A national postal operator is renewing the servo axes that tilt and divert trays in its parcel sorting halls. It buys by open tender, so any maker's gearbox has to fit the motors and machine frames already in place. It needs an inline planetary gearbox, frame 80, one stage, for a 750 W servo motor.

Loaded trays can drive the axis backwards, and the safety circuit sometimes stops it dead. The halls are dusty, partly unheated and cleaned with hoses. The operator's own fitters must be able to change a motor with hand tools, without opening the gear room. The gearbox gets no new lubricant in its life.

The maker is a transmission works with machining, gear cutting, heat treatment and assembly. It has suppliers for castings, forgings, mouldings, sheet metal, coatings and standard parts.

| Need | Target or limit |
|---|---|
| Volume | 2,000 a year |
| Ratio | 5:1 |
| Output torque, both ways | 90 N m rated; 225 N m in a rare emergency stop |
| Input speed | 3,500 rpm |
| Load at the middle of the shaft end | 400 N radial with 420 N axial |
| Life at rated speed under these shaft loads | 20,000 h |
| Backlash at the output | 10 arcmin at most |
| Between the two mounting faces | 115 mm at most |
| Cross-section | within the motor's 80 mm square |
| Mass | 2.7 kg at most |
| Surroundings | -25 to 90 °C at the housing; IP65 with the motor on |
| Motor | 2.4 N m, 7.2 peak; pilot 70 mm, 3 high; four M6 screws on a 90 mm circle; plain shaft 19 mm, 35 to 40 long |
| Machine | pilot 60 h7, 3 high; four M6 threads on a 70 mm circle; shaft 20 h7, from 4 to 40 mm beyond the mounting face; key 6 x 6 x 28; M6 thread in the shaft's end |

# The design

## What 90 N m does inside

The motor gives 2.4 × 5 × 0.96 = 11.5 N m at the output, and 34.6 at peak. The 90 and 225 N m therefore come from the load driving back. They put 18 and 45 N m on the motor's shaft, before losses.

The machine holds the gearbox by its front. The joint behind the front flange therefore passes the whole output torque, and it reverses.

## Teeth that fit an 80 mm body

A ratio of 5 makes the ring four times the sun, and each planet one and a half times. Three evenly spaced planets need sun plus ring to divide by three. The sun can then have 12, 18 or 24 teeth. Twelve would be undercut, so I take 18, 27 and 72.

At module 1 the ring's roots would lie at 74.5 mm and leave 2.75 mm of wall, with no room for screws. Module 0.8 puts them at 59.6 mm and leaves 10.2. The planets run on an 18 mm radius.

Each sun mesh carries 18 / (3 × 0.0072) = 833 N. Over 20 mm of face the contact stress is 190 × 2.5 × √(833 / (20 × 14.4) × 2.5 / 1.5), about 1,000 MPa before load factors. That calls for case-hardened sun and planets. The ring sees about half of it and can stay at 32 HRC.

## Four choices of layout

| Choice | Taken | Alternative, and why it loses |
|---|---|---|
| Output support | ball bearings on both sides of the planets, 41 mm apart | two 6005 side by side in front: 1,483 N on the outer one, about 9,000 h |
| Planet bearing | loose needles on a hard pin | bronze bush: 10.4 MPa at 0.78 m/s, about 8 MPa·m/s, several times what greased bronze bears |
| Ring gear | teeth cut in a steel barrel | steel ring pressed into aluminium: at 90 °C a 65 mm fit loses 0.05 mm, all of a light press |
| Motor connection | slit sleeve, clamped onto the shaft | bellows coupling: some 65 mm long, so the gearbox grows past 115 mm |

## Holding the output shaft

The side load acts 32.5 mm in front of the main bearing. It gives that bearing 400 × 73.5 / 41 = 717 N and the rear one 317 N. A 6005 with 11.2 kN of rating sees 0.56 × 717 + 1.7 × 420 = 1,116 N, which gives 24,000 h at 700 rpm.

The 6005 locates the shaft both ways, between shoulders and circlips. It has C3 clearance, because at -25 °C its aluminium seat shrinks 0.025 mm more than the ring. The rear bearing, a 6810, floats in the steel barrel, with 0.4 mm free before it meets the corner radius in front and 0.7 behind.

Carrier and output shaft are one piece. Three posts stand between the planets, and a plate closes them, so each 8 mm pin is held at both ends. Half the torque enters the plate. Its three M4 screws hold only about 0.1 × 3 × 5,000 × 0.019 = 28 N m by friction, so a 3 mm spring pin stands beside each. Together these pins bear 3 × 3.16 kN × 21.5 mm = 204 N m, against 113 in an emergency stop.

## Gripping the motor, freeing the sun

The sun is pressed and bonded into a hub that runs in one 6906 bearing. The sun overhangs this bearing and settles between the planets. A second bearing at its tip would take that freedom away.

Two opposed M6 screws of class 12.9 close a collar on the hub's sleeve. At 16 N m each pulls about 13.3 kN, and even on an oiled shaft the grip is 0.1 × 26,600 × 0.019 = 51 N m, against 45 in an emergency stop. Two M5 screws at 9 N m would pull 18 kN, hold about 34 N m and slip. Two plugged holes in the adapter reach the screws. A spring pin keeps the slack collar under these holes.

## Passing the torque to the machine

Eight M4 screws at 4 N m clamp the front cap to the barrel with about 5 kN each. This takes class 10.9, which the parts list doesn't name yet. Their friction holds 0.1 × 8 × 5,000 × 0.035 = 140 N m; four screws would hold 70 and slip at the rated torque. In an emergency stop two 4 mm dowels take the rest, about 1.2 kN each.

## Grease in, hose water out

Each spigot in the barrel has an O-ring. The output seal is NBR. The input lip runs at π × 0.022 × 3,500 / 60 = 4.0 m/s and gets hotter than the 90 °C housing, so it is FKM. The adapter sits on sealant. No cable or hose enters the gearbox.

## Pieces and processes

At 2,000 a year, turning from bar or tube suits nearly everything. Most surfaces that must run true to each other are cut in one chucking or ground from one another.

| Piece | Material | Process | What it asks of the shape |
|---|---|---|---|
| Motor adapter | aluminium 6061-T6 | sawn square bar, turned, drilled | recess and bore open to one side |
| Rear ring | aluminium 6061-T6 | turned, drilled | boss and bearing seat from one side |
| Ring gear barrel | 42CrMo4, 32 HRC | turned tube, broached, registers ground, plated | both registers wider than the tooth roots |
| Front cap | aluminium 6061-T6 | turned, drilled | bearing seat and spigot from one side |
| Carrier shaft | 42CrMo4 | forged, turned, milled, track hardened, ground | wheel relief at the shoulder |
| Carrier plate | C45 | turned, drilled, pin seats jig-ground | plain rim as journal |
| Planet pin (3) | 100Cr6 | turned, hardened, centreless ground | one diameter |
| Planet gear (3) | 16MnCr5 | hobbed, case-hardened, bore and faces ground | plain bore as raceway |
| Sun gear | 16MnCr5 | hobbed, case-hardened, spline tips ground | one tooth form from end to end |
| Input hub | 42CrMo4 | turned, broached, slit, track hardened, ground | spline narrower than the motor bore |
| Clamp collar | 42CrMo4 | turned, drilled, slit, blackened | straight holes |

Aluminium keeps the mass down: in steel, the adapter's 120 cm³ alone would add 0.6 kg.

Bought parts are the three ball bearings, 33 needles, washers, shim, retaining rings, seals, O-rings, dowels, spring pins, screws, key and plugs.

## Building it, and changing a motor

1. Press the pins into the carrier. Press the cap, with its bearing and circlip, onto the shaft; add shim, circlip and seal.
2. Slide the barrel over the bare carrier and screw the cap to it, with dry faces.
3. Fit the planets one at a time, with their needles held in grease, then the plate and its bearing.
4. Build hub, sun, bearing and seal into the rear ring. Add 9 g of grease, turn the sun into mesh and screw the ring down.
5. Fit collar, adapter, plugs and key, then run in.

Before a motor change the trays must be emptied, and before the clamp is slackened the axis must be blocked on the machine, because the motor then no longer holds it. Whether every machine can be blocked where the clamp's screws stand under their holes is a question to the operator.

To change a motor, a fitter prises out two plugs, turns the empty axis until the screws stand under the holes and blocks it there, slackens the two screws with a 5 mm key and undoes the flange. The 10 mm screw heads cannot fall out through the 7.5 mm holes.

## Against the brief

| Target | Verdict |
|---|---|
| 2,000 a year | The processes suit it; machine hours are to be worked out |
| 5:1 | Met: 1 + 72 / 18 |
| 90 N m | By calculation front joint (140 N m), clamp (51 against 18) and key (9 kN / (22 × 2.5) = 164 MPa, yield some 400) hold. Load factors and root stress of the teeth and fatigue of the plate's spring pins are to be worked out; endurance to be tested |
| 225 N m stop | To be tested. At nominal tightening the clamp holds an oiled motor shaft: the stop asks for a pull of 45 / (0.1 × 0.019) = 23.7 kN, and the screws give 26.6; what scatter and the sleeve's stiffness take from this must be worked out. The specified key sees 22.5 kN / (22 × 2.5) = 409 MPa, near its yield, so it needs a stronger steel |
| 3,500 rpm | To be tested for heat |
| 400 N with 420 N, 20,000 h | Output bearing met, 24,000 h; teeth, needles, seals and the single filling of grease to be tested |
| 10 arcmin | To be tested on every unit: ((0.032 + 0.030) / 2 + 0.010) / 18 = 0.00228 rad, or 7.8 arcmin, at nominal sizes, to which tolerances can add; they have to be summed before release |
| 115 mm | Met: 104 |
| 80 mm square | Met: 80, with flush plugs |
| 2.7 kg | Met: the pieces' sum is estimated at 2.46 kg |
| -25 to 90 °C | To be tested: FKM stiffens near the cold limit, and the seal's maker must confirm its grade |
| IP65 | To be tested, with the motor's flange sealed |
| Motor and machine interfaces | Met: recess 70 H7, 5 deep, M6 on 90 mm, bore 19 F7 up to 41 mm from the motor's face; pilot 60 h7, 3 high, M6 on 70 mm, shaft 20 h7 from 4 to 40 mm, key 6 x 6 x 28, M6 in the end |
| Motor change from outside | The gear room stays shut, but this is open until the operator answers on blocking |

The main trade-off is in the sun and planet flanks, which stay as hobbed and quenched. The quench makes them grow into the backlash, and noise has to be checked at run-in. They seldom keep the specified ISO 1328 grade 6 this way: a trial batch must show it, or the flanks must be ground.

design.py (build123d, millimetres) builds the pieces and their assembly, and ends with product, the parts list, where each made piece names the folder of its shop programs. Its other words: bodies: what moves as one, the first standing still; joins: how the copies of a body hold; joints: a tree, each at 0 in the pose drawn; flexible: thin and springy; couples: gears, screws, belts and cables; order: each copy with the way it comes from, and how far; show: about six seconds of the product at work; stands: false if it is held, hung or bolted down; mounted: what a wall, door or bench holds; planet: wheels on a carrier; part_of: the larger machine; carries: the load of its use; yearly: how many are made in a year; spec: the ratings, loads, sizes and flows of such a product; tolerances: datums, sizes and fits that matter, by piece. Part 1 of 2:

FILE: design.py
"""Inline planetary gearbox, frame 80, one stage, 5:1, with an adapter for a 750 W servo motor.

Each piece is built about its own z axis, with +z toward the output. Names that end in _X are stations along the
gearbox, measured from the motor face; names that end in _Z are heights within a piece.
"""

import math

from build123d import *


FRAME = 80  # across the adapter's flats, and the diameter of the round body
EDGE = 0.5  # chamfer of the outer edges
LEAD = 0.3  # lead-in of small seats and holes
SLIP = 0.03  # taken off a sleeve that slides into its bore
SPIGOT_FIT = 0.02  # taken off the three spigots that line up motor, sun and carrier
PRESS = 0.02  # added to a pin that is pressed in
SEAT_FIT = 0.01  # the interference of a bearing's ring or a dowel in its seat

# Threads: pitch, clearance hole and counterbore for an ISO 4762 head
PITCH = {3: 0.5, 4: 0.7, 5: 0.8, 6: 1.0}
CLEAR = {3: 3.4, 4: 4.5, 6: 6.4}
COUNTERBORE = {3: 6, 4: 7.5, 6: 10.5}
RUN_OUT = 2.5  # pitches of tap hole below a blind thread
POINT = 140  # angle of the drills' points
REAM_STOCK, REAM_ROOM = 0.2, 1  # a reamed hole is drilled so much smaller and deeper

# Gears: ratio 1 + 72 / 18 = 5
MODULE, PRESSURE_ANGLE = 0.8, 20
SUN_TEETH, PLANET_TEETH, PLANETS = 18, 27, 3
RING_TEETH = SUN_TEETH + 2 * PLANET_TEETH
RATIO = 1 + RING_TEETH / SUN_TEETH
ORBIT = MODULE * (SUN_TEETH + PLANET_TEETH) / 2
SUN_THINNING, PLANET_THINNING, RING_THINNING = 0.022, 0.01, 0.02  # off each tooth as cut; the sun's leaves room for growth in the quench
DEDENDUM = 1.25 * MODULE
SUN_W, PLANET_W, RING_W = 23, 20, 20.4  # the sun's flanks bear 990 MPa at the rated torque, the ring's 440
SUN_LEAD, TOOTH_LEAD = 1, 0.5  # chamfers on the ends of the teeth, which slide into mesh
SUN_D, PLANET_D = MODULE * (SUN_TEETH + 2), MODULE * (PLANET_TEETH + 2)
RING_BORE = MODULE * (RING_TEETH - 1.5)  # short tips, which stay off the planets' root fillets

# Bought bearings: bore, outside, width, balls, ball diameter, corner
MAIN_BEARING = (25, 47, 12, 10, 6.35, 0.5)  # 6005-2RS C3, in front of the planets: it locates the output
CARRIER_BEARING = (50, 65, 7, 24, 3.97, 0.3)  # 6810-2Z C3, behind the planets: its outer ring floats in the steel barrel
INPUT_BEARING = (30, 47, 9, 14, 4.8, 0.3)  # 6906-2RS C3: the sun overhangs it, and settles between the planets
ABUTMENT_D, SHIELD_RELIEF = 42, 1  # shoulders under the 47 mm outer rings
NEEDLE_D, NEEDLE_L, NEEDLES = 3, 19.8, 11  # DIN 5402 needle rollers, a full set in each planet
WASHER = (8, 16, 0.5)  # on each side of a planet
SHIM = (25, 35, 0.5)  # DIN 988, chosen to close the gap between the main bearing's inner ring and its circlip

# Bought spring pins, ISO 8752: diameter, length
PLATE_PIN = (3, 12)
COLLAR_PIN = (2, 12)

# Bought retaining rings: thickness, groove diameter, ring width, lug height, plier hole, gap
SHAFT_CLIP = (1.2, 23.9, 3, 4.4, 2, 4.2)  # DIN 471, 25
HUB_CLIP = (1.5, 28.6, 3.5, 5, 2, 4.2)  # DIN 471, 30
BORE_CLIP = (1.75, 49.5, 4.4, 6.4, 2.5, 7.3)  # DIN 472, 47
SNAP_T, SNAP_GROOVE, SNAP_B, SNAP_GAP = 1.5, 48.2, 2.3, 8  # SB 47: it has no lugs, so the hub's circlip turns inside it
GROOVE_PLAY = 0.1  # a groove is so much wider than its ring

# Bought seals
SEAL_D, SEAL_W, SEAL_SUNK, SEAL_STOP_D = 40, 5, 0.3, 37  # one at each end of the gear room
SEAL_OVERSIZE = 0.25  # of its rubber case, ISO 6194
CORD, GLAND_W, GLAND_DEPTH, GLAND_FROM_FACE = 1, 1.4, 0.8, 1.2  # O-rings 59 x 1 and 63 x 1, squeezed by a fifth
PLUG_L, PLUG_WALL, PLUG_BEAD, PLUG_SQUEEZE = 6, 1.5, 1.2, 0.35  # the bead stands so far into the hole's wall
PLUG_RIM, PLUG_NECK_D, PLUG_NECK_L = 0.6, 8.5, 0.8  # the groove under the plug's rim, for a blade

# Motor adapter
ADAPTER_L = 33.7
CORNER_D = 107
DOME_R, BLEND_R = 65, 1  # the corners fall away on a sphere, which blends into the round body
DOME_Z = ADAPTER_L - math.sqrt((DOME_R + BLEND_R) ** 2 - (FRAME / 2 + BLEND_R) ** 2)  # the sphere's centre
CORNER_L = DOME_Z + math.sqrt(DOME_R**2 - (CORNER_D / 2) ** 2)
BLEND_D = (FRAME + 2 * BLEND_R) * DOME_R / (DOME_R + BLEND_R)
BLEND_Z = DOME_Z + (ADAPTER_L - DOME_Z) * DOME_R / (DOME_R + BLEND_R)
CLAMP_X, CLAMP_OFFSET = 21.7, 15  # the side holes, and the clamp screws behind them
PLUG_D, PLUG_MOUTH = 10, 1
KEYHOLE_D = 7.5  # for the hexagon key, behind the plug
RECESS_D, RECESS_DEPTH = 70, 5  # H7, for the pilot of an 80 mm servo flange
MOTOR_PCD, MOTOR_THREAD, MOTOR_THREAD_L = 90, 6, 12  # the same flange's four screws
ADAPTER_BORE = 52
ADAPTER_PCD, ADAPTER_SCREWS, ADAPTER_SCREW_L, ADAPTER_SCREW_IN = 62, 4, 30, 6
ADAPTER_HEAD_Z = ADAPTER_L + ADAPTER_SCREW_IN - ADAPTER_SCREW_L
DIAGONAL = 45  # the motor, adapter and mounting holes lie on the diagonals

# Barrel, and its joints with the rear ring and the front cap
BARREL_X, BARREL_L = 44, 45
FRONT_REGISTER_D, REAR_REGISTER_D = 61, CARRIER_BEARING[1]  # the rear one is the carrier bearing's seat too
SCREW, SCREW_L, SCREW_GRIP = 4, 12, 6
FRONT_SCREWS, FRONT_PCD = 8, 70  # this joint holds the output's reversing torque by friction
FRONT_SCREW_ANGLE = DIAGONAL - 180 / FRONT_SCREWS  # one on each side of a mounting hole
REAR_SCREW, REAR_SCREWS, REAR_PCD = 3, 6, 72  # this joint bears only the motor's weight and torque
BARREL_THREAD_L, BARREL_CORNER_R = 8, 0.5
DOWEL_D, DOWEL_L, DOWEL_IN = 4, 10, 6  # two at each end clock the joint, and back it up in an emergency stop
FRONT_DOWEL_ANGLE, REAR_DOWEL_ANGLE = 0, -22.5  # between the screws
DOWEL_SLIP, DOWEL_POCKET = 0.03, 4.5  # their holes in ring and cap, which shut them in

# Rear ring
REAR_L = BARREL_X - ADAPTER_L
BOSS_D, BOSS_L = ADAPTER_BORE - SPIGOT_FIT, 5.5  # it centres the adapter
REAR_SPIGOT_D, REAR_SPIGOT_L = REAR_REGISTER_D - SPIGOT_FIT, 4.3
INPUT_BEARING_X = 32
INPUT_SEAT_D = INPUT_BEARING[1] - SEAT_FIT  # K7: a light press, which leaves the C3 bearing 0.012 of play
ADAPTER_THREAD_L = 7
REAR_SEAT_Z = INPUT_BEARING_X + INPUT_BEARING[2] - ADAPTER_L
SNAP_GROOVE_Z = INPUT_BEARING_X - ADAPTER_L - SNAP_T - GROOVE_PLAY
INPUT_SEAL_Z = REAR_L + REAR_SPIGOT_L - SEAL_SUNK - SEAL_W

# Front cap
CAP_X, CAP_L = BARREL_X + BARREL_L, 15
PILOT_D, PILOT_L = 60, 3  # h7
MOUNT_PCD, MOUNT_THREAD, MOUNT_THREAD_L = 70, 6, 10
COUNTERBORE_EDGE = 0.2  # keeps burrs off the mounting face
CAP_SPIGOT_D, CAP_SPIGOT_L = FRONT_REGISTER_D - SPIGOT_FIT, 5
MAIN_BEARING_X = 87.5
SHIM_X = MAIN_BEARING_X + MAIN_BEARING[2]
CAP_SEAT_Z = SHIM_X - CAP_X
BORE_GROOVE_Z = MAIN_BEARING_X - CAP_X - BORE_CLIP[0] - GROOVE_PLAY
SEAL_Z = CAP_L + PILOT_L - SEAL_SUNK - SEAL_W

# Carrier shaft
JOURNAL_D = MAIN_BEARING[0] + SEAT_FIT
TRACK_D = MAIN_BEARING[0] - 2 * SLIP  # the seal's track, within 25 h11: the bearing passes over it without touching
COLLAR_PROUD, COLLAR_R = 1, 0.5  # the track stands out of the pilot
SHAFT_D, SHAFT_L, TIP_R = 20, 36, 1  # h7
KEY_W, KEY_H, KEY_L, KEY_FROM_TIP = 6, 6, 28, 4  # DIN 6885 A
KEYWAY_W, KEYWAY_DEPTH = KEY_W - PRESS, 3.5  # DIN 6885, P9
CENTRE_THREAD, CENTRE_THREAD_L, CENTRE_MOUTH = 6, 16, 9.6  # thread and 60 degree mouth of DIN 332 D
CARRIER_D, FLANGE_T, SHOULDER_D, SHOULDER_L, SHOULDER_R = 52, 6, 30, 4.3, 0.5
CARRIER_BORE, POCKET_R, POST_R = 24, 12.5, 1  # three posts stand between the planets' pockets
PLANET_PLAY = 0.2  # end play between the washers
WINDOW = PLANET_W + 2 * WASHER[2] + PLANET_PLAY
SUN_ROOM_D, SUN_ROOM_L = 18, 2
PIN_D, PIN_L, PIN_IN, KNOCK_OUT_D = 8, 31.5, 5, 4.5  # raceways for the needles, each pressed into two stepped holes
RELIEF_D, RELIEF_W, RELIEF_R = 23.9, 2.5, 0.5  # run-out for the grinding wheel at the shoulder
POST_PCD, POST_THREAD_L, POST_ANGLE = 38, 10.5, 180 / PLANETS
POST_PIN_PCD, POST_PIN_ANGLE = 43, POST_ANGLE + 16  # a spring pin beside each screw takes the plate's share of the torque
POST_PIN_DEPTH = 6
CARRIER_X = MAIN_BEARING_X - SHOULDER_L - FLANGE_T  # the face that the pins stand on
TRACK_END_Z = CAP_X + CAP_L + PILOT_L + COLLAR_PROUD - CARRIER_X
TIP_Z = TRACK_END_Z + SHAFT_L
KEY_Z = TIP_Z - KEY_FROM_TIP - KEY_L / 2
SHAFT_GROOVE_Z = SHIM_X + SHIM[2] - GROOVE_PLAY - CARRIER_X

# Carrier plate and planets
PLATE_D, PLATE_T = CARRIER_BEARING[0] + SEAT_FIT, CARRIER_BEARING[2]  # its rim is the carrier bearing's journal, the posts its shoulder
PLATE_PIN_IN, PLATE_SINK = 6, 4.2
PLATE_X = CARRIER_X - WINDOW - PLATE_T
PLANET_X = CARRIER_X - (WINDOW + PLANET_W) / 2
RING_Z = PLANET_X - BARREL_X  # where the barrel's teeth begin
NEEDLE_PLAY = 0.01
PLANET_BORE = PIN_D + PRESS + 2 * NEEDLE_D + NEEDLE_PLAY

# Input hub, clamp collar and sun
HUB_X = 15
MOTOR_BORE_D, MOTOR_BORE_X = 19 + SLIP, 41  # 19 F7, for the shaft of a 750 W servo motor
CLAMP_D, CLAMP_W, CLAMP_BORE = 44, 13, 22
CLAMP_RELIEF_D, CLAMP_RELIEF_L = 23, 5  # the collar stays off the sleeve's stiff root
CLAMP_SCREW, CLAMP_SCREW_L, CLAMP_SEAT = 6, 20, 8.8  # class 12.9: the pair holds even an oiled shaft in an emergency stop
COLLAR_PIN_Z, COLLAR_PIN_HOLE = -CLAMP_RELIEF_L / 2, 2.5  # the pin keeps the slack collar on the sleeve, slit over slit
SLIT_W, SLIT_L, BRIDGE = 1.5, 14, 1.5  # the collar hinges on the bridge that its slit leaves
HUB_FLANGE_D, HUB_FLANGE_T = 34, 1.5
NOSE_D, NOSE_END_D, NOSE_ANGLE = 22, 19.5, 20  # the input seal's track and its lead-in, ISO 6194
SPLINE_D, SPLINE_BORE, SPLINE_L, SPLINE_MOUTH = 15, 12.7, 14, 1.3  # the sun's own teeth, topped: their ground tips centre it
SPLINE_PLAY = 0.03  # between the flanks; retaining compound fills it, and seals the roots
HUB_JOURNAL_D, HUB_SLEEVE_D = INPUT_BEARING[0] + SEAT_FIT, CLAMP_BORE - SLIP
HUB_SLEEVE_L = CLAMP_X + CLAMP_W / 2 - HUB_X
HUB_PIN_Z = CLAMP_X + COLLAR_PIN_Z - HUB_X
HUB_GROOVE_Z = INPUT_BEARING_X - HUB_CLIP[0] - GROOVE_PLAY - HUB_X
HUB_FLANGE_Z = INPUT_BEARING_X + INPUT_BEARING[2] - HUB_X
HUB_BORE_L = MOTOR_BORE_X - HUB_X
HUB_L = HUB_BORE_L + SPLINE_L
NOSE_LEAD = (NOSE_D - NOSE_END_D) / 2 / math.tan(math.radians(NOSE_ANGLE))

UP = (Align.CENTER, Align.CENTER, Align.MIN)
DOWN = (Align.CENTER, Align.CENTER, Align.MAX)


# Features that many pieces share

def boss(d, z0, z1, mode=Mode.ADD):
    """A round step on the axis."""
    with Locations((0, 0, z0)):
        Cylinder(d / 2, z1 - z0, align=UP, mode=mode)


def bore(d, z0, z1):
    """A bore or an inside groove on the axis."""
    boss(d, z0, z1, Mode.SUBTRACT)


def groove(d, z0, width):
    """An outside groove down to the diameter d."""
    with BuildSketch(Plane.XY.offset(z0)) as ring:
        Circle(d / 2 + 2)
        Circle(d / 2, mode=Mode.SUBTRACT)
    extrude(ring.sketch, amount=width, mode=Mode.SUBTRACT)


def rims(piece, *places):
    """The circular edges about the axis at these (diameter, height)."""
    return [e for e in piece.edges().filter_by(GeomType.CIRCLE) for d, z in places
            if abs(e.radius - d / 2) < 1e-4 and (e.arc_center - Vector(0, 0, z)).length < 1e-4]


def face_at(z, up=True):
    """The face from which holes go in: it looks toward the output, or toward the motor."""
    return Locations(Location((0, 0, z), (0 if up else 180, 0, 0)))


def plain_hole(d, depth, mouth=0):
    """A flat-bottomed hole below each current location, with a chamfered mouth."""
    Cylinder(d / 2, depth, align=DOWN, mode=Mode.SUBTRACT)
    if mouth:
        Cone(d / 2, d / 2 + mouth, mouth, align=DOWN, mode=Mode.SUBTRACT)


def point_length(d):
    return d / 2 / math.tan(math.radians(POINT / 2))


def drilled_hole(d, depth, mouth=0):
    plain_hole(d, depth, mouth)
    with Locations((0, 0, -depth)):
        Cone(0, d / 2, point_length(d), align=DOWN, mode=Mode.SUBTRACT)


def tapped_hole(d, depth):
    drilled_hole(d - PITCH[d], depth + RUN_OUT * PITCH[d])
    plain_hole(d, depth, LEAD)


def dowel_hole(d, depth):
    drilled_hole(round(d) - REAM_STOCK, depth + REAM_ROOM)
    plain_hole(d, depth, LEAD)


def polar(r, angle):
    return r * math.cos(math.radians(angle)), r * math.sin(math.radians(angle))


def half_tooth(teeth, r, thinning):
    """Half the angle that an involute tooth takes at the radius r."""
    alpha = math.radians(PRESSURE_ANGLE)
    at_r = math.acos(min(MODULE * teeth / 2 * math.cos(alpha) / r, 1))
    return math.degrees((math.pi / 2 - thinning / MODULE) / teeth + math.tan(alpha) - alpha - math.tan(at_r) + at_r)


def gear_outline(teeth, inner, flank_from, flank_to, outer, thinning):
    """Involute teeth, one of them on +x. The flanks run between two radii; arcs close them at the inner and the outer radius."""
    radii = [flank_from + (flank_to - flank_from) * (k / 4) ** 1.5 for k in range(5)]
    flank = [(r, half_tooth(teeth, r, thinning)) for r in radii]
    step = 360 / teeth
    with BuildSketch() as outline:
        with BuildLine():
            for middle in (k * step for k in range(teeth)):
                rising = Spline([polar(r, middle - half) for r, half in flank])
                falling = Spline([polar(r, middle + half) for r, half in reversed(flank)])
                ThreePointArc(rising @ 1, polar(outer, middle), falling @ 0)
                ThreePointArc(falling @ 1, polar(inner, middle + step / 2), polar(flank_from, middle + step - flank[0][1]))
        make_face()
    return outline.sketch


def spur_outline(teeth, thinning):
    """A hobbed wheel, with round roots."""
    pitch_r = MODULE * teeth / 2
    base_r = pitch_r * math.cos(math.radians(PRESSURE_ANGLE))
    return gear_outline(teeth, pitch_r - DEDENDUM, base_r, pitch_r + MODULE, pitch_r + MODULE, thinning)


def ring_outline():
    """The opening in the ring gear, with round roots."""
    pitch_r = MODULE * RING_TEETH / 2
    return gear_outline(RING_TEETH, RING_BORE / 2, RING_BORE / 2, pitch_r + 1.05 * MODULE, pitch_r + DEDENDUM, -RING_THINNING)


def spline_outline():
    """The opening in the hub that takes the sun's topped teeth."""
    base_r = MODULE * SUN_TEETH / 2 * math.cos(math.radians(PRESSURE_ANGLE))
    return gear_outline(SUN_TEETH, MODULE * SUN_TEETH / 2 - DEDENDUM, base_r, SPLINE_D / 2, SPLINE_D / 2, SUN_THINNING - SPLINE_PLAY)


def post_outlines():
    """What the planets' pockets leave of the carrier's ring."""
    with BuildSketch() as posts:
        Circle(CARRIER_D / 2)
        Circle(CARRIER_BORE / 2, mode=Mode.SUBTRACT)
        with PolarLocations(ORBIT, PLANETS):
            Circle(POCKET_R, mode=Mode.SUBTRACT)
        fillet([v for v in posts.vertices() if abs(v.Y) > 1e-6], POST_R)
    return posts.sketch


# Housing

def make_motor_adapter():
    with BuildPart() as adapter:
        with BuildSketch(Plane.XZ):
            with BuildLine():
                Polyline((FRAME / 2, ADAPTER_L), (0, ADAPTER_L), (0, 0), (CORNER_D / 2, 0), (CORNER_D / 2, CORNER_L))
                RadiusArc((CORNER_D / 2, CORNER_L), (BLEND_D / 2, BLEND_Z), -DOME_R)
                RadiusArc((BLEND_D / 2, BLEND_Z), (FRAME / 2, ADAPTER_L), BLEND_R)
            make_face()
        revolve(axis=Axis.Z)
        Box(FRAME, FRAME, 3 * ADAPTER_L, mode=Mode.INTERSECT)
        chamfer(adapter.faces().sort_by(Axis.Z)[0].edges(), EDGE)
        bore(RECESS_D, 0, RECESS_DEPTH)
        bore(ADAPTER_BORE, 0, ADAPTER_L)
        chamfer(rims(adapter, (RECESS_D, 0), (ADAPTER_BORE, RECESS_DEPTH), (ADAPTER_BORE, ADAPTER_L)), EDGE)
        with PolarLocations(MOTOR_PCD / 2, 4, DIAGONAL), face_at(0, up=False):
            tapped_hole(MOTOR_THREAD, MOTOR_THREAD_L)
        with PolarLocations(ADAPTER_PCD / 2, ADAPTER_SCREWS, DIAGONAL), face_at(RECESS_DEPTH, up=False):
            plain_hole(CLEAR[SCREW], ADAPTER_L)
            plain_hole(COUNTERBORE[SCREW], ADAPTER_HEAD_Z - RECESS_DEPTH)
        with PolarLocations(0, 2), Locations(Plane((FRAME / 2, CLAMP_OFFSET, CLAMP_X), z_dir=(1, 0, 0))):
            plain_hole(KEYHOLE_D, FRAME / 2 - CLAMP_SEAT)
            plain_hole(PLUG_D, PLUG_L, PLUG_MOUTH)
    return adapter.part


def make_rear_ring():
    end = REAR_L + REAR_SPIGOT_L
    with BuildPart() as ring:
        boss(FRAME, 0, REAR_L)
        boss(BOSS_D, -BOSS_L, 0)
        boss(REAR_SPIGOT_D, REAR_L, end)
        bore(INPUT_SEAT_D, -BOSS_L, REAR_SEAT_Z)
        bore(ABUTMENT_D, REAR_SEAT_Z, REAR_SEAT_Z + SHIELD_RELIEF)
        bore(SEAL_STOP_D, REAR_SEAT_Z, end)
        bore(SEAL_D, INPUT_SEAL_Z, end)
        bore(SNAP_GROOVE, SNAP_GROOVE_Z, SNAP_GROOVE_Z + SNAP_T + GROOVE_PLAY)
        groove(REAR_REGISTER_D - 2 * GLAND_DEPTH, REAR_L + GLAND_FROM_FACE, GLAND_W)
        chamfer(rims(ring, (FRAME, REAR_L), (BOSS_D, -BOSS_L), (SEAL_D, end)), EDGE)
        chamfer(rims(ring, (INPUT_SEAT_D, -BOSS_L), (REAR_SPIGOT_D, end)), LEAD)
        with PolarLocations(REAR_PCD / 2, REAR_SCREWS), face_at(0, up=False):
            plain_hole(CLEAR[REAR_SCREW], REAR_L)
            plain_hole(COUNTERBORE[REAR_SCREW], REAR_L - SCREW_GRIP)
        with PolarLocations(ADAPTER_PCD / 2, ADAPTER_SCREWS, DIAGONAL), face_at(0, up=False):
            tapped_hole(SCREW, ADAPTER_THREAD_L)
        with PolarLocations(REAR_PCD / 2, 2, REAR_DOWEL_ANGLE), face_at(REAR_L):
            dowel_hole(DOWEL_D + DOWEL_SLIP, DOWEL_POCKET)
    return ring.part


def make_barrel():
    teeth_end = RING_Z + RING_W
    with BuildPart() as barrel:
        boss(FRAME, 0, BARREL_L)
        bore(RING_BORE, 0, BARREL_L)
        bore(REAR_REGISTER_D, 0, RING_Z)
        bore(FRONT_REGISTER_D, teeth_end, BARREL_L)
        fillet(rims(barrel, (REAR_REGISTER_D, RING_Z), (FRONT_REGISTER_D, teeth_end)), BARREL_CORNER_R)
        chamfer(rims(barrel, (FRAME, 0), (FRAME, BARREL_L), (REAR_REGISTER_D, 0), (FRONT_REGISTER_D, BARREL_L)), EDGE)
        chamfer(rims(barrel, (RING_BORE, RING_Z)), TOOTH_LEAD)
        with PolarLocations(FRONT_PCD / 2, FRONT_SCREWS, FRONT_SCREW_ANGLE), face_at(BARREL_L):
            tapped_hole(SCREW, BARREL_THREAD_L)
        with PolarLocations(FRONT_PCD / 2, 2, FRONT_DOWEL_ANGLE), face_at(BARREL_L):
            dowel_hole(DOWEL_D, DOWEL_IN)
        with PolarLocations(REAR_PCD / 2, REAR_SCREWS), face_at(0, up=False):
            tapped_hole(REAR_SCREW, BARREL_THREAD_L)
        with PolarLocations(REAR_PCD / 2, 2, REAR_DOWEL_ANGLE), face_at(0, up=False):
            dowel_hole(DOWEL_D, DOWEL_IN)
        extrude(ring_outline(), amount=BARREL_L, dir=(0, 0, 1), mode=Mode.SUBTRACT)
    return barrel.part


def make_front_cap():
    end = CAP_L + PILOT_L
    with BuildPart() as cap:
        boss(FRAME, 0, CAP_L)
        boss(PILOT_D, CAP_L, end)
        boss(CAP_SPIGOT_D, -CAP_SPIGOT_L, 0)
        bore(MAIN_BEARING[1], -CAP_SPIGOT_L, CAP_SEAT_Z)
        bore(ABUTMENT_D, CAP_SEAT_Z, CAP_SEAT_Z + SHIELD_RELIEF)
        bore(SEAL_STOP_D, CAP_SEAT_Z, end)
        bore(SEAL_D, SEAL_Z, end)
        bore(BORE_CLIP[1], BORE_GROOVE_Z, BORE_GROOVE_Z + BORE_CLIP[0] + GROOVE_PLAY)
        groove(FRONT_REGISTER_D - 2 * GLAND_DEPTH, -GLAND_FROM_FACE - GLAND_W, GLAND_W)
        chamfer(rims(cap, (FRAME, 0), (FRAME, CAP_L), (PILOT_D, end), (SEAL_D, end), (CAP_SPIGOT_D, -CAP_SPIGOT_L)), EDGE)
        chamfer(rims(cap, (MAIN_BEARING[1], -CAP_SPIGOT_L)), LEAD)
        with PolarLocations(MOUNT_PCD / 2, 4, DIAGONAL), face_at(CAP_L):
            tapped_hole(MOUNT_THREAD, MOUNT_THREAD_L)
        with PolarLocations(FRONT_PCD / 2, FRONT_SCREWS, FRONT_SCREW_ANGLE), face_at(CAP_L):
            plain_hole(CLEAR[SCREW], CAP_L)
            plain_hole(COUNTERBORE[SCREW], CAP_L - SCREW_GRIP, COUNTERBORE_EDGE)
        with PolarLocations(FRONT_PCD / 2, 2, FRONT_DOWEL_ANGLE), face_at(0, up=False):
            dowel_hole(DOWEL_D + DOWEL_SLIP, DOWEL_POCKET)
    return cap.part


# Output

def make_carrier_shaft():
    shoulder_z = FLANGE_T + SHOULDER_L
    with BuildPart() as carrier:
        boss(CARRIER_D, 0, FLANGE_T)
        boss(SHOULDER_D, FLANGE_T, shoulder_z)
        boss(JOURNAL_D, shoulder_z, SHAFT_GROOVE_Z)
        boss(TRACK_D, SHAFT_GROOVE_Z, TRACK_END_Z)
        boss(SHAFT_D, TRACK_END_Z, TIP_Z)
        fillet(rims(carrier, (TRACK_D, TRACK_END_Z), (SHAFT_D, TRACK_END_Z)), COLLAR_R)
        fillet(rims(carrier, (SHAFT_D, TIP_Z)), TIP_R)
        fillet(rims(carrier, (SHOULDER_D, FLANGE_T)), SHOULDER_R)
        groove(RELIEF_D, shoulder_z, RELIEF_W)
        fillet(rims(carrier, (RELIEF_D, shoulder_z), (RELIEF_D, shoulder_z + RELIEF_W)), RELIEF_R)
        groove(SHAFT_CLIP[1], SHAFT_GROOVE_Z, SHAFT_CLIP[0] + GROOVE_PLAY)
        bore(SUN_ROOM_D, 0, SUN_ROOM_L)
        chamfer(rims(carrier, (CARRIER_D, FLANGE_T)), LEAD)
        extrude(post_outlines(), amount=WINDOW, dir=(0, 0, -1))
        with PolarLocations(ORBIT, PLANETS), face_at(0, up=False):
            plain_hole(KNOCK_OUT_D, FLANGE_T)
            plain_hole(PIN_D, PIN_IN, LEAD)
        with PolarLocations(POST_PCD / 2, PLANETS, POST_ANGLE), face_at(-WINDOW, up=False):
            tapped_hole(SCREW, POST_THREAD_L)
        with PolarLocations(POST_PIN_PCD / 2, PLANETS, POST_PIN_ANGLE), face_at(-WINDOW, up=False):
            drilled_hole(PLATE_PIN[0], POST_PIN_DEPTH, LEAD)
        with face_at(TIP_Z):
            tapped_hole(CENTRE_THREAD, CENTRE_THREAD_L)
            Cone(0, CENTRE_MOUTH / 2, CENTRE_MOUTH / 2 * math.sqrt(3), align=DOWN, mode=Mode.SUBTRACT)  # 60 degree centre
        with BuildSketch(Plane((-SHAFT_D / 2, 0, KEY_Z), x_dir=(0, 0, 1), z_dir=(1, 0, 0))):
            SlotOverall(KEY_L, KEYWAY_W)
        extrude(amount=KEYWAY_DEPTH, mode=Mode.SUBTRACT)
    return carrier.part


def make_carrier_plate():
    with BuildPart() as plate:
        boss(PLATE_D, 0, PLATE_T)
        bore(CARRIER_BORE, 0, PLATE_T)
        chamfer(plate.edges().filter_by(GeomType.CIRCLE), LEAD)
        with PolarLocations(ORBIT, PLANETS), face_at(PLATE_T):
            plain_hole(KNOCK_OUT_D, PLATE_T)
            plain_hole(PIN_D, PLATE_PIN_IN, LEAD)
        with PolarLocations(POST_PIN_PCD / 2, PLANETS, POST_PIN_ANGLE), face_at(0, up=False):
            plain_hole(PLATE_PIN[0], PLATE_T, LEAD)
        with PolarLocations(POST_PCD / 2, PLANETS, POST_ANGLE), face_at(0, up=False):
            plain_hole(CLEAR[SCREW], PLATE_T)
            plain_hole(COUNTERBORE[SCREW], PLATE_SINK)
    return plate.part


def make_planet_pin():
    with BuildPart() as pin:
        boss(PIN_D + PRESS, 0, PIN_L)
        chamfer(pin.edges().filter_by(GeomType.CIRCLE), EDGE)
    return pin.part


def make_planet_gear():
    with BuildPart() as planet:
        boss(PLANET_D, 0, PLANET_W)
        bore(PLANET_BORE, 0, PLANET_W)
        chamfer(rims(planet, (PLANET_D, 0), (PLANET_D, PLANET_W)), TOOTH_LEAD)
        chamfer(rims(planet, (PLANET_BORE, 0), (PLANET_BORE, PLANET_W)), LEAD)
        extrude(spur_outline(PLANET_TEETH, PLANET_THINNING), amount=PLANET_W, dir=(0, 0, 1), mode=Mode.INTERSECT)
    return planet.part


# Input

def make_sun_gear():
    length = SPLINE_L + SUN_W
    with BuildPart() as sun:
        boss(SPLINE_D + PRESS, 0, SPLINE_L)
        boss(SUN_D, SPLINE_L, length)
        chamfer(rims(sun, (SPLINE_D + PRESS, 0)), EDGE)
        chamfer(rims(sun, (SUN_D, length)), SUN_LEAD)
        extrude(spur_outline(SUN_TEETH, SUN_THINNING), amount=length, dir=(0, 0, 1), mode=Mode.INTERSECT)
    return sun.part


def make_input_hub():
    flange_end = HUB_FLANGE_Z + HUB_FLANGE_T
    with BuildPart() as hub:
        boss(HUB_SLEEVE_D, 0, HUB_SLEEVE_L)
        boss(HUB_JOURNAL_D, HUB_SLEEVE_L, HUB_FLANGE_Z)
        boss(HUB_FLANGE_D, HUB_FLANGE_Z, flange_end)
        boss(NOSE_D, flange_end, HUB_L - NOSE_LEAD)
        with face_at(HUB_L):
            Cone(NOSE_D / 2, NOSE_END_D / 2, NOSE_LEAD, align=DOWN)
        bore(MOTOR_BORE_D, 0, HUB_BORE_L)
        groove(HUB_CLIP[1], HUB_GROOVE_Z, HUB_CLIP[0] + GROOVE_PLAY)
        chamfer(rims(hub, (HUB_SLEEVE_D, 0), (MOTOR_BORE_D, 0), (HUB_JOURNAL_D, HUB_SLEEVE_L), (HUB_FLANGE_D, flange_end)), LEAD)
        with face_at(HUB_L):
            plain_hole(SPLINE_BORE, SPLINE_L, SPLINE_MOUTH)
        extrude(spline_outline(), amount=HUB_L, dir=(0, 0, 1), mode=Mode.SUBTRACT)
        Box(SLIT_W, HUB_FLANGE_D, SLIT_L, align=UP, mode=Mode.SUBTRACT)
        with Locations(Plane((HUB_SLEEVE_D / 2, 0, HUB_PIN_Z), z_dir=(1, 0, 0))):
            plain_hole(COLLAR_PIN_HOLE, HUB_SLEEVE_D / 2)
    return hub.part


def make_clamp_collar():
    half = CLAMP_W / 2
    with BuildPart() as collar:
        boss(CLAMP_D, -half, half)
        bore(CLAMP_BORE, -half, half)
        bore(CLAMP_RELIEF_D, half - CLAMP_RELIEF_L, half)
        chamfer(rims(collar, (CLAMP_D, -half), (CLAMP_D, half), (CLAMP_BORE, -half), (CLAMP_RELIEF_D, half)), LEAD)
        chamfer(rims(collar, (CLAMP_BORE, half - CLAMP_RELIEF_L)), LEAD)
        with PolarLocations(0, 2), Locations(Plane((CLAMP_D / 2, CLAMP_OFFSET, 0), z_dir=(1, 0, 0))):
            plain_hole(COUNTERBORE[CLAMP_SCREW], CLAMP_D / 2 - CLAMP_SEAT)
            plain_hole(CLEAR[CLAMP_SCREW], CLAMP_D / 2)
            plain_hole(CLAMP_SCREW, CLAMP_D)
        with Locations(Plane((CLAMP_D / 2, 0, COLLAR_PIN_Z), z_dir=(1, 0, 0))):
            plain_hole(COLLAR_PIN[0], CLAMP_D / 2, LEAD)
        with Locations((0, BRIDGE, 0)):
            Box(SLIT_W, CLAMP_D, CLAMP_W, mode=Mode.SUBTRACT)
    return collar.part


# Bought parts

def race_diameters(size):
    """The outside of a ball bearing's inner ring and the inside of its outer ring."""
    land = 0.32 * (size[1] - size[0])
    return size[0] + land, size[1] - land


def make_inner_ring(size):
    bore_d, outside, width, _, ball, corner = size
    with BuildPart() as ring:
        boss(race_diameters(size)[0], 0, width)
        bore(bore_d, 0, width)
        chamfer(rims(ring, (bore_d, 0), (bore_d, width)), corner)
        with Locations((0, 0, width / 2)):
            Torus((bore_d + outside) / 4, ball / 2 + SLIP, mode=Mode.SUBTRACT)
    return ring.part


def make_outer_ring(size):
    """With the balls, their cage and the two seals, which lie a little below the faces."""
    bore_d, outside, width, balls, ball, corner = size
    inner, outer = race_diameters(size)
    with BuildPart() as ring:
        boss(outside, 0, width)
        chamfer(ring.edges().filter_by(GeomType.CIRCLE), corner)
        bore(inner + 0.1, 0, width)
        for z0, z1 in ((0, LEAD), (0.2 * width, 0.8 * width), (width - LEAD, width)):
            bore(outer, z0, z1)
        with BuildSketch(Plane.XZ), Locations(((bore_d + outside) / 4, width / 2)):
            Rectangle(0.4 * ball, 0.7 * ball)  # cage
        revolve(axis=Axis.Z)
        with Locations((0, 0, width / 2)), PolarLocations((bore_d + outside) / 4, balls):
            Sphere(ball / 2)
    return ring.part


def make_needle():
    with BuildPart() as needle:
        boss(NEEDLE_D, 0, NEEDLE_L)
    return needle.part


def make_shim_ring(size):
    with BuildPart() as ring:
        boss(size[1], 0, size[2])
        bore(size[0] + 2 * SLIP, 0, size[2])
    return ring.part


def make_shaft_circlip(size):
    thickness, groove_d, width, lug, hole, gap = size
    inner, across = groove_d / 2, gap / 2 + hole
    with BuildPart() as ring:
        with BuildSketch() as flat:
            with Locations((0, 0.2 * width)):
                Circle(inner + 0.8 * width)
            with Locations((-across, -0.6 * inner), (across, -0.6 * inner)):
                Rectangle(2 * hole, inner + lug, align=(Align.CENTER, Align.MAX))
            Circle(inner + lug, mode=Mode.INTERSECT)
            Circle(inner, mode=Mode.SUBTRACT)
            Rectangle(gap, inner + 2 * lug, align=(Align.CENTER, Align.MAX), mode=Mode.SUBTRACT)
            fillet(flat.vertices(), 0.15 * width)
            down = math.sqrt((inner + lug - hole) ** 2 - across**2)
            with Locations((-across, -down), (across, -down)):
                Circle(hole / 2, mode=Mode.SUBTRACT)
        extrude(amount=thickness)
    return ring.part


def make_bore_circlip():
    thickness, groove_d, width, lug, hole, gap = BORE_CLIP
    outer = groove_d / 2
    reach, across = outer - lug + hole, gap / 2 + hole
    turn = math.asin(across / reach)
    with BuildPart() as ring:
        with BuildSketch() as flat:
            Circle(outer + width)
            with Locations((0, -0.2 * width)):
                Circle(outer - 0.8 * width, mode=Mode.SUBTRACT)
            with Locations(Rot(0, 0, math.degrees(turn))), Locations((-gap / 4, -outer)):
                Rectangle(2 * hole + gap / 2, 2 * lug)
            mirror(about=Plane.YZ)
            Circle(outer, mode=Mode.INTERSECT)
            Rectangle(gap, 2 * outer, align=(Align.CENTER, Align.MAX), mode=Mode.SUBTRACT)
            fillet(flat.vertices(), 0.2 * width)
            with Locations(*[(side * across, -reach * math.cos(turn)) for side in (-1, 1)]):
                Circle(hole / 2, mode=Mode.SUBTRACT)
        extrude(amount=thickness)
    return ring.part


def make_snap_ring():
    with BuildPart() as ring:
        with BuildSketch():
            Circle(SNAP_GROOVE / 2)
            Circle(SNAP_GROOVE / 2 - SNAP_B, mode=Mode.SUBTRACT)
            Rectangle(SNAP_GAP, SNAP_GROOVE, align=(Align.CENTER, Align.MAX), mode=Mode.SUBTRACT)
        extrude(amount=SNAP_T)
    return ring.part


def make_shaft_seal(track_d, dusty):
    """The air side lies on z = 0; the sprung lip, and the dust lip if it has one, are drawn as they sit on the shaft."""
    r, h, w = track_d / 2, (SEAL_D + SEAL_OVERSIZE - track_d) / 2, SEAL_W
    case = [(0.93, 0), (1, 0.1), (1, 0.9), (0.93, 1), (0.76, 1), (0.72, 0.95), (0.72, 0.28)]
    lip = [(0.3, 0.28), (0.25, 0.42), (0.3, 0.56), (0.3, 0.76), (0.36, 0.8), (0.36, 0.88), (0.3, 0.95),
           (0.23, 0.95), (0, 0.72), (0.205, 0.28), (0.22, 0)]
    dust_lip = [(0.25, 0.02), (0.25, 0.2), (0, 0.1), (0, 0.04)]
    with BuildPart() as seal:
        with BuildSketch(Plane.XZ):
            Polygon(*[(r + a * h, b * w) for a, b in case], *[(r + a * w, b * w) for a, b in lip], align=None)
            if dusty:
                Polygon(*[(r + a * w, b * w) for a, b in dust_lip], align=None)
            with Locations((r + 0.34 * w, 0.66 * w)):
                Circle(0.07 * w)  # garter spring
        revolve(axis=Axis.Z)
    return seal.part


def make_o_ring(register_d):
    with BuildPart() as ring:
        Torus((register_d - GLAND_DEPTH) / 2, CORD / 2)
    return ring.part


def make_plug():
    """A cup with a sealing bead. Its flat face lies on z = 0; a blade laid in the hole's countersink gets under its rim."""
    with BuildPart() as plug:
        boss(PLUG_D, -PLUG_L, 0)
        chamfer(rims(plug, (PLUG_D, -PLUG_L)), LEAD)
        groove(PLUG_NECK_D, -PLUG_RIM - PLUG_NECK_L, PLUG_NECK_L)
        with Locations((0, 0, -0.6 * PLUG_L)):
            Torus(PLUG_D / 2 + PLUG_SQUEEZE - PLUG_BEAD, PLUG_BEAD)
        bore(PLUG_D - 2 * PLUG_WALL, -PLUG_L, -PLUG_RIM - PLUG_WALL)
    return plug.part


def make_dowel():
    with BuildPart() as dowel:
        boss(DOWEL_D + SEAT_FIT, 0, DOWEL_L)
        chamfer(dowel.edges().filter_by(GeomType.CIRCLE), LEAD)
    return dowel.part


def make_spring_pin(size):
    """As it sits in its hole, from z = 0 down; the slot faces -y."""
    d, length = size
    wall = 0.2 * d
    with BuildPart() as pin:
        boss(d, -length, 0)
        chamfer(pin.edges().filter_by(GeomType.CIRCLE), wall / 2)
        bore(d - 2 * wall, -length, 0)
        with Locations((0, -d / 2, 0)):
            Box(0.12 * d, d, length, align=DOWN, mode=Mode.SUBTRACT)
    return pin.part


def make_key():
    with BuildPart() as key:
        with BuildSketch():
            SlotOverall(KEY_L, KEY_W)
        extrude(amount=KEY_H)
        chamfer(key.edges().filter_by(Plane.XY), LEAD)
    return key.part


def hexagon_socket(across, top, depth):
    with BuildSketch(Plane.XY.offset(top)) as socket:
        RegularPolygon(across / 2, 6, major_radius=False)
    extrude(socket.sketch, amount=-depth, mode=Mode.SUBTRACT)


def make_cap_screw(d, length):
    """ISO 4762."""
    head_d, key = {3: (5.5, 2.5), 4: (7, 3), 6: (10, 5)}[d]
    with BuildPart() as screw:
        boss(head_d, 0, d)
        boss(d, -length, 0)
        chamfer(rims(screw, (head_d, d), (d, -length)), d / 10)
        hexagon_socket(key, d, 0.55 * d)
    return screw.part


# Places

AXIS_Z = FRAME / 2
TURNED_ROUND = Rot(180, 0, 0)
PLANET_ANGLES = [360 * k / PLANETS for k in range(PLANETS)]


def at(x, r=0, angle=0):
    """A place at the station x, r off the main axis; a piece's z points to the output, and its x away from the key."""
    return Plane((x, 0, AXIS_Z), x_dir=(0, 1, 0), z_dir=(1, 0, 0)).location * Rot(0, 0, angle) * Pos(r, 0, 0)


def circle_at(x, d, count, first=0):
    return [at(x, d / 2, first + 360 * k / count) for k in range(count)]


def on_clamp_axes(out):
    """The two places on the clamp screws' axes, so far out from the slit."""
    return [at(CLAMP_X, 0, angle) * Pos(out, CLAMP_OFFSET, 0) * Rot(0, 90, 0) for angle in (0, 180)]

if __name__ == "__main__":
    planet, pin, needle, washer = make_planet_gear(), make_planet_pin(), make_needle(), make_shim_ring(WASHER)
    housing_screw, adapter_screw = make_cap_screw(SCREW, SCREW_L), make_cap_screw(SCREW, ADAPTER_SCREW_L)
    clamp_screw, rear_screw = make_cap_screw(CLAMP_SCREW, CLAMP_SCREW_L), make_cap_screw(REAR_SCREW, SCREW_L)
    dowel, plate_pin, plug = make_dowel(), make_spring_pin(PLATE_PIN), make_plug()
    needle_places = PolarLocations((PLANET_BORE + PIN_D + PRESS) / 4, NEEDLES).locations
    gland = GLAND_FROM_FACE + GLAND_W / 2
    assembly = Compound(children=[
        at(0) * make_motor_adapter(),  # Motor adapter-1
        at(ADAPTER_L) * make_rear_ring(),  # Rear ring-1
        at(BARREL_X) * make_barrel(),  # Ring gear barrel-1
        at(CAP_X) * make_front_cap(),  # Front cap-1
        at(CARRIER_X) * make_carrier_shaft(),  # Carrier shaft-1
        at(PLATE_X) * make_carrier_plate(),  # Carrier plate-1
        *[place * pin for place in circle_at(CARRIER_X + PIN_IN - PIN_L, 2 * ORBIT, PLANETS)],  # Planet pin
        *[place * planet for place in circle_at(PLANET_X, 2 * ORBIT, PLANETS)],  # Planet gear
        *[place * spot * needle for place in circle_at(PLANET_X + (PLANET_W - NEEDLE_L) / 2, 2 * ORBIT, PLANETS) for spot in needle_places],  # Needle roller
        *[place * washer for x in (CARRIER_X - WASHER[2], CARRIER_X - WINDOW) for place in circle_at(x, 2 * ORBIT, PLANETS)],  # Thrust washer
        *[place * TURNED_ROUND * housing_screw for place in circle_at(PLATE_X + PLATE_SINK, POST_PCD, PLANETS, POST_ANGLE)],  # Plate screw with thread lock
        *[place * TURNED_ROUND * plate_pin for place in circle_at(PLATE_X, POST_PIN_PCD, PLANETS, POST_PIN_ANGLE)],  # Plate spring pin
        at(CARRIER_X + KEY_Z) * Pos(KEYWAY_DEPTH - SHAFT_D / 2, 0, 0) * Rot(0, -90, 0) * make_key(),  # Parallel key-1
        at(MAIN_BEARING_X) * make_inner_ring(MAIN_BEARING),  # Output bearing inner ring-1
        at(MAIN_BEARING_X) * make_outer_ring(MAIN_BEARING),  # Output bearing outer ring-1
        at(PLATE_X) * make_inner_ring(CARRIER_BEARING),  # Carrier bearing inner ring-1
        at(PLATE_X) * make_outer_ring(CARRIER_BEARING),  # Carrier bearing outer ring-1
        at(CAP_X + BORE_GROOVE_Z + GROOVE_PLAY) * make_bore_circlip(),  # Bore circlip-1
        at(SHIM_X) * make_shim_ring(SHIM),  # Shim ring-1
        at(SHIM_X + SHIM[2]) * make_shaft_circlip(SHAFT_CLIP),  # Shaft circlip-1
        at(CAP_X + SEAL_Z + SEAL_W) * TURNED_ROUND * make_shaft_seal(TRACK_D, dusty=True),  # Shaft seal-1
        at(MOTOR_BORE_X) * make_sun_gear(),  # Sun gear-1
        at(HUB_X) * make_input_hub(),  # Input hub-1
        at(CLAMP_X) * make_clamp_collar(),  # Clamp collar-1
        *[place * clamp_screw for place in on_clamp_axes(CLAMP_SEAT)],  # Clamp screw with locking patch
        at(CLAMP_X + COLLAR_PIN_Z, CLAMP_D / 2) * Rot(0, 90, 0) * make_spring_pin(COLLAR_PIN),  # Collar spring pin-1
        at(INPUT_BEARING_X) * make_inner_ring(INPUT_BEARING),  # Input bearing inner ring-1
        at(INPUT_BEARING_X) * make_outer_ring(INPUT_BEARING),  # Input bearing outer ring-1
        at(INPUT_BEARING_X - HUB_CLIP[0]) * make_shaft_circlip(HUB_CLIP),  # Hub circlip-1
        at(INPUT_BEARING_X - SNAP_T) * make_snap_ring(),  # Bore snap ring-1
        at(ADAPTER_L + INPUT_SEAL_Z) * make_shaft_seal(NOSE_D, dusty=False),  # Input shaft seal-1
        at(CAP_X - gland) * make_o_ring(FRONT_REGISTER_D),  # O-ring-1
        at(BARREL_X + gland) * make_o_ring(REAR_REGISTER_D),  # Rear O-ring-1
        *[place * dowel for place in circle_at(CAP_X - DOWEL_IN, FRONT_PCD, 2, FRONT_DOWEL_ANGLE)],  # Dowel pin
        *[place * TURNED_ROUND * dowel for place in circle_at(BARREL_X + DOWEL_IN, REAR_PCD, 2, REAR_DOWEL_ANGLE)],  # Dowel pin
        *[place * housing_screw for place in circle_at(CAP_X + SCREW_GRIP, FRONT_PCD, FRONT_SCREWS, FRONT_SCREW_ANGLE)],  # Housing screw with thread lock
        *[place * TURNED_ROUND * rear_screw for place in circle_at(BARREL_X - SCREW_GRIP, REAR_PCD, REAR_SCREWS)],  # Rear screw with thread lock
        *[place * TURNED_ROUND * adapter_screw for place in circle_at(ADAPTER_HEAD_Z, ADAPTER_PCD, ADAPTER_SCREWS, DIAGONAL)],  # Adapter screw with thread lock
        *[place * plug for place in on_clamp_axes(FRAME / 2)],  # Access plug
    ])


def copies(name, last, first=1):
    return [f"{name}-{k}" for k in range(first, last + 1)]


def rings(bearing):
    return [f"{bearing} inner ring-1", f"{bearing} outer ring-1"]


def from_motor_side(names, travel):
    return {"put": names, "from": [-1, 0, 0], "travel": travel}


def from_output_side(names, travel):
    return {"put": names, "from": [1, 0, 0], "travel": travel}


def loaded_planet(k):
    """On the bench, the planet's open bore is lined with grease, which holds the needles until the pin is through."""
    needles = copies("Needle roller", k * NEEDLES, (k - 1) * NEEDLES + 1)
    return {"group": f"planet set {k}", "steps": [{"put": [f"Planet gear-{k}"]}, *[from_motor_side([needle], 25) for needle in needles]]}


def hinge(name, on, x, r=0, angle=0):
    return {"name": name, "type": "hinge", "on": on, "moves": name, "at": list(at(x, r, angle).position), "axis": [1, 0, 0]}


def drawing(seat, register, *features):
    return {"general": "ISO 2768-fH", "datums": [list(seat), list(register)], "features": list(features)}


def fit(d, z, size, **more):
    return {"at": [d / 2, 0, z], "size": size, **more}


def pin_holes(d, count, first, z, position=0.02, size="H7"):
    return [{"at": [*polar(d / 2, first + 360 * k / count), z], "size": size, "position": position} for k in range(count)]


RATED_TORQUE, RADIAL_LOAD, AXIAL_LOAD = 90, 400, 420
MOTOR_TORQUE, EFFICIENCY = 2.4, 0.96  # N m from a 750 W servo motor at 3000 rpm
SHAFT_MIDDLE = [CARRIER_X + TIP_Z - SHAFT_L / 2, 0, AXIS_Z]

product = {
    "name": "Planetary gearbox reducer, frame 80, 5:1",
    "yearly": 2000,
    "pieces": {
        "Motor adapter": {"folder": "motor_adapter", "material": "aluminium 6061-T6", "finish": "aluminium"},
        "Rear ring": {"folder": "rear_ring", "material": "aluminium 6061-T6", "finish": "aluminium"},
        "Ring gear barrel": {"folder": "barrel", "material": "alloy steel 42CrMo4", "finish": "#ccd0d6 plated steel"},
        "Front cap": {"folder": "front_cap", "material": "aluminium 6061-T6", "finish": "aluminium"},
        "Carrier shaft": {"folder": "carrier_shaft", "material": "alloy steel 42CrMo4", "finish": "#c4c8ce ground steel"},
        "Carrier plate": {"folder": "carrier_plate", "material": "steel C45", "finish": "steel"},
        "Planet pin": {"folder": "planet_pin", "material": "bearing steel 100Cr6", "finish": "ground steel"},
        "Planet gear": {"folder": "planet_gear", "material": "case-hardening steel 16MnCr5", "finish": "steel"},
        "Sun gear": {"folder": "sun_gear", "material": "case-hardening steel 16MnCr5", "finish": "steel"},
        "Input hub": {"folder": "input_hub", "material": "alloy steel 42CrMo4", "finish": "steel"},
        "Clamp collar": {"folder": "clamp_collar", "material": "alloy steel 42CrMo4", "finish": "blackened steel"},
        "Output bearing inner ring": {"bought": "sealed ball bearing 6005-2RS C3, 25 x 47 x 12",
                                      "material": "bearing steel 100Cr6", "finish": "steel", "grams": 22},
        "Output bearing outer ring": {"bought": "sealed ball bearing 6005-2RS C3, 25 x 47 x 12",
                                      "material": "bearing steel 100Cr6", "finish": "steel", "grams": 58},
        "Carrier bearing inner ring": {"bought": "shielded ball bearing 6810-2Z C3, 50 x 65 x 7",
                                       "material": "bearing steel 100Cr6", "finish": "steel", "grams": 20},
        "Carrier bearing outer ring": {"bought": "shielded ball bearing 6810-2Z C3, 50 x 65 x 7",
                                       "material": "bearing steel 100Cr6", "finish": "steel", "grams": 32},
        "Input bearing inner ring": {"bought": "sealed ball bearing 6906-2RS C3, 30 x 47 x 9",
                                     "material": "bearing steel 100Cr6", "finish": "steel", "grams": 16},
        "Input bearing outer ring": {"bought": "sealed ball bearing 6906-2RS C3, 30 x 47 x 9",
                                     "material": "bearing steel 100Cr6", "finish": "steel", "grams": 32},
        "Needle roller": {"bought": "needle roller DIN 5402 NRB 3 x 19.8 G2, 60 HRC", "material": "bearing steel 100Cr6",
                          "finish": "ground steel", "grams": 1.1},
        "Thrust washer": {"bought": "shim ring 8 x 16 x 0.5, hardened steel", "material": "spring steel", "finish": "steel", "grams": 0.6},
        "Shim ring": {"bought": "shim ring 25 x 35 x 0.5, steel, DIN 988", "material": "steel strip, cold rolled", "finish": "steel", "grams": 1.85},
        "Shaft circlip": {"bought": "shaft circlip DIN 471 25 x 1.2, groove 23.9 x 1.3", "material": "spring steel",
                          "finish": "blackened spring steel", "grams": 1.8, "flexible": True},
        "Hub circlip": {"bought": "shaft circlip DIN 471 30 x 1.5, groove 28.6 x 1.6", "material": "spring steel",
                        "finish": "blackened spring steel", "grams": 3.2, "flexible": True},
        "Bore circlip": {"bought": "bore circlip DIN 472 47 x 1.75, groove 49.5 x 1.85", "material": "spring steel",
                         "finish": "blackened spring steel", "grams": 6.5, "flexible": True},
        "Bore snap ring": {"bought": "bore snap ring (circlip) SB 47 x 1.5, groove 48.2 x 1.6", "material": "spring steel",
                           "finish": "blackened spring steel", "grams": 3.7, "flexible": True},
        "Shaft seal": {"bought": "rotary shaft seal 25 x 40 x 5, type AS, nbr", "material": "rubber NBR", "finish": "black rubber", "grams": 8},
        "Input shaft seal": {"bought": "rotary shaft seal 22 x 40 x 5, type A, fkm", "material": "rubber FKM", "finish": "brown rubber", "grams": 9},
        "O-ring": {"bought": "ORING 59x1", "material": "rubber NBR"},
        "Rear O-ring": {"bought": "ORING 63x1", "material": "rubber NBR"},
        "Access plug": {"bought": "push-in sealing plug 10 x 6 with pry rim, nbr", "material": "rubber NBR", "finish": "light grey rubber", "grams": 0.4},
        "Dowel pin": {"bought": "hardened dowel pin 4 m6 x 10, steel, ISO 8734", "material": "hardened steel, 60 HRC",
                      "finish": "ground steel", "grams": 1},
        "Plate spring pin": {"bought": "slotted spring pin ISO 8752 3 x 12, heavy duty, 6.32 kN", "material": "spring steel",
                             "finish": "oiled spring steel", "grams": 0.39, "flexible": True},
        "Collar spring pin": {"bought": "slotted spring pin ISO 8752 2 x 12, heavy duty, 2.82 kN", "material": "spring steel",
                              "finish": "oiled spring steel", "grams": 0.18, "flexible": True},
        "Parallel key": {"bought": "parallel key DIN6885 A 6 x 6 x 28, steel C45", "material": "steel C45",
                         "finish": "#c4c8ce bright steel", "grams": 7.6},
        "Housing screw with thread lock": {"bought": f"ISO4762 M{SCREW}x{SCREW_L}"},
        "Adapter screw with thread lock": {"bought": f"ISO4762 M{SCREW}x{ADAPTER_SCREW_L}"},
        "Rear screw with thread lock": {"bought": f"ISO4762 M{REAR_SCREW}x{SCREW_L}"},
        "Plate screw with thread lock": {"bought": f"ISO4762 M{SCREW}x{SCREW_L}"},
        "Clamp screw with locking patch": {"bought": f"ISO4762 M{CLAMP_SCREW}x{CLAMP_SCREW_L}"},
    },
    "bodies": {
        "housing": ["Ring gear barrel-1"],
        "input": ["Input hub-1", "Sun gear-1", "Clamp collar-1", *copies("Clamp screw with locking patch", 2), "Input bearing inner ring-1",
                  "Hub circlip-1", "Collar spring pin-1"],
        # Needles and thrust washers turn about their pins, and the balls roll between their rings: each is listed with one body
        "output": ["Carrier shaft-1", "Carrier plate-1", *copies("Planet pin", PLANETS), *copies("Needle roller", PLANETS * NEEDLES),
                   *copies("Thrust washer", 2 * PLANETS), *copies("Plate screw with thread lock", PLANETS),
                   *copies("Plate spring pin", PLANETS), "Parallel key-1",
                   "Output bearing inner ring-1", "Carrier bearing inner ring-1", "Shim ring-1", "Shaft circlip-1"],
        **{f"planet {k}": [f"Planet gear-{k}"] for k in range(1, PLANETS + 1)},
    },
    "joins": [
        *[[pin, cheek, "press"] for pin in (*copies("Planet pin", PLANETS), *copies("Plate spring pin", PLANETS))
          for cheek in ("Carrier shaft-1", "Carrier plate-1")],
        ["Output bearing inner ring-1", "Carrier shaft-1", "press"],
        ["Carrier bearing inner ring-1", "Carrier plate-1", "press"],
        ["Parallel key-1", "Carrier shaft-1", "press"],
        # Dowels are driven in, m6 in H7; what keeps them is the floor of the hole opposite
        *[[dowel, "Ring gear barrel-1", "press"] for dowel in copies("Dowel pin", 4)],
        *[[plug, "Motor adapter-1", "press"] for plug in copies("Access plug", 2)],
        ["Shaft seal-1", "Front cap-1", "press"],
        ["Input shaft seal-1", "Rear ring-1", "press"],
        ["Sun gear-1", "Input hub-1", "press"],  # the spline carries the torque
        ["Sun gear-1", "Input hub-1", "glue"],  # retaining compound fills its flanks and roots, and keeps the grease from the motor
        ["Input bearing inner ring-1", "Input hub-1", "press"],
        ["Input bearing outer ring-1", "Rear ring-1", "press"],
        ["Collar spring pin-1", "Clamp collar-1", "press"],
        ["Clamp collar-1", "Input hub-1", "clamp"],  # slit over slit; only nipped until the motor's shaft is in, then 16 N m a screw
        ["Shaft circlip-1", "Carrier shaft-1", "snap"],
        ["Hub circlip-1", "Input hub-1", "snap"],
        ["Bore circlip-1", "Front cap-1", "snap"],
        ["Bore snap ring-1", "Rear ring-1", "snap"],
    ],
    "joints": [
        hinge("input", "housing", INPUT_BEARING_X + INPUT_BEARING[2] / 2),
        hinge("output", "housing", MAIN_BEARING_X + MAIN_BEARING[2] / 2),
        *[hinge(f"planet {k}", "output", PLANET_X + PLANET_W / 2, ORBIT, angle) for k, angle in enumerate(PLANET_ANGLES, 1)],
    ],
    "couples": [
        {"follows": "output", "drive": "input", "ratio": 1 / RATIO, "between": ["Planet gear-1", "Sun gear-1"], "planet": True},
        *[{"follows": f"planet {k}", "drive": "input", "ratio": -(1 - 1 / RATIO) * SUN_TEETH / PLANET_TEETH,
           "between": [f"Planet gear-{k}", "Sun gear-1"], "planet": True} for k in range(1, PLANETS + 1)],
    ],
    "order": [
        {"put": ["Carrier shaft-1"]},
        from_motor_side(copies("Planet pin", PLANETS), 35),
        {"group": "cap", "steps": [
            {"put": ["Front cap-1"]},
            from_motor_side(rings("Output bearing"), 25),
            from_motor_side(["Bore circlip-1"], 15),
            from_motor_side(["O-ring-1"], 15),
        ]},
        from_output_side(["@cap"], 70),  # pressed home by a sleeve on the bearing's inner ring
        from_output_side(["Shim ring-1"], 50),
        from_output_side(["Shaft circlip-1"], 50),
        # The sealed bearing keeps the gears' grease from this seal: 1 g is packed behind it and between its lips
        from_output_side(["Shaft seal-1"], 50),  # over a tapered fitting sleeve, which covers the keyway and the collar's edge
        {"group": "barrel", "steps": [
            {"put": ["Ring gear barrel-1"]},
            from_output_side(copies("Dowel pin", 2), 15),
            from_motor_side(copies("Dowel pin", 4, 3), 15),
        ]},
        from_motor_side(["@barrel"], 50),
        from_output_side(copies("Housing screw with thread lock", FRONT_SCREWS), 30),  # crosswise to 4 N m, with the joint's faces dry
        from_motor_side(copies("Thrust washer", PLANETS), 40),
        # One planet at a time and in sight: its pin guides it for 6 mm before it is turned into the ring's teeth
        *[step for k in range(1, PLANETS + 1) for step in (loaded_planet(k), from_motor_side([f"@planet set {k}"], 40))],
        from_motor_side(copies("Thrust washer", 2 * PLANETS, PLANETS + 1), 20),
        from_motor_side(["Carrier plate-1"], 20),  # pressed onto the pins, with the shaft's tip on the anvil
        from_motor_side(copies("Plate screw with thread lock", PLANETS), 25),
        from_motor_side(copies("Plate spring pin", PLANETS), 25),
        from_motor_side(rings("Carrier bearing"), 20),
        {"group": "sun", "steps": [{"put": ["Input hub-1"]}, from_output_side(["Sun gear-1"], 20)]},
        {"group": "rear", "steps": [
            {"put": ["Rear ring-1"]},
            from_motor_side(rings("Input bearing"), 20),
            from_motor_side(["Bore snap ring-1"], 15),
            from_output_side(["@sun"], 40),
            from_motor_side(["Hub circlip-1"], 25),
            from_output_side(["Input shaft seal-1"], 40),
            from_output_side(["Rear O-ring-1"], 40),
        ]},
        # 9 g of grease, a third of the gear room, go in first; the hub is turned until the sun's chamfer finds the planets
        from_motor_side(["@rear"], 45),
        from_motor_side(copies("Rear screw with thread lock", REAR_SCREWS), 30),
        {"group": "clamp", "steps": [
            {"put": ["Clamp collar-1"]},
            {"put": ["Clamp screw with locking patch-1"], "from": [0, 1, 0], "travel": 35},
            {"put": ["Clamp screw with locking patch-2"], "from": [0, -1, 0], "travel": 35},
        ]},
        from_motor_side(["@clamp"], 20),
        {"put": ["Collar spring pin-1"], "from": [0, 1, 0], "travel": 15},  # driven flush: its end stays 0.5 off the motor's shaft
        from_motor_side(["Motor adapter-1"], 30),  # on anaerobic sealant, which is not drawn
        from_motor_side(copies("Adapter screw with thread lock", ADAPTER_SCREWS), 45),
        {"put": ["Access plug-1"], "from": [0, 1, 0], "travel": 15},
        {"put": ["Access plug-2"], "from": [0, -1, 0], "travel": 15},
        {"put": ["Parallel key-1"], "from": [0, -1, 0], "travel": 15},
    ],
    "show": [{"move": {"input": 360 * RATIO}, "seconds": 4, "steady": True}, {"move": {"input": 0}, "seconds": 2.5}],
    "carries": [{"on": ["Carrier shaft-1"], "newtons": RADIAL_LOAD}],
    "stands": False,
    "mounted": ["Front cap-1"],
    "part_of": "servo axis",  # motor, brake, encoder and their cables belong to that machine; the gearbox is passive
    "tolerances": {
        "Motor adapter": drawing((0, FRAME / 2 - 5, ADAPTER_L), (ADAPTER_BORE / 2, 0, ADAPTER_L - 3),
                                 fit(ADAPTER_BORE, ADAPTER_L - 3, "H6"), fit(RECESS_D, RECESS_DEPTH / 2, "H7", position=0.025)),
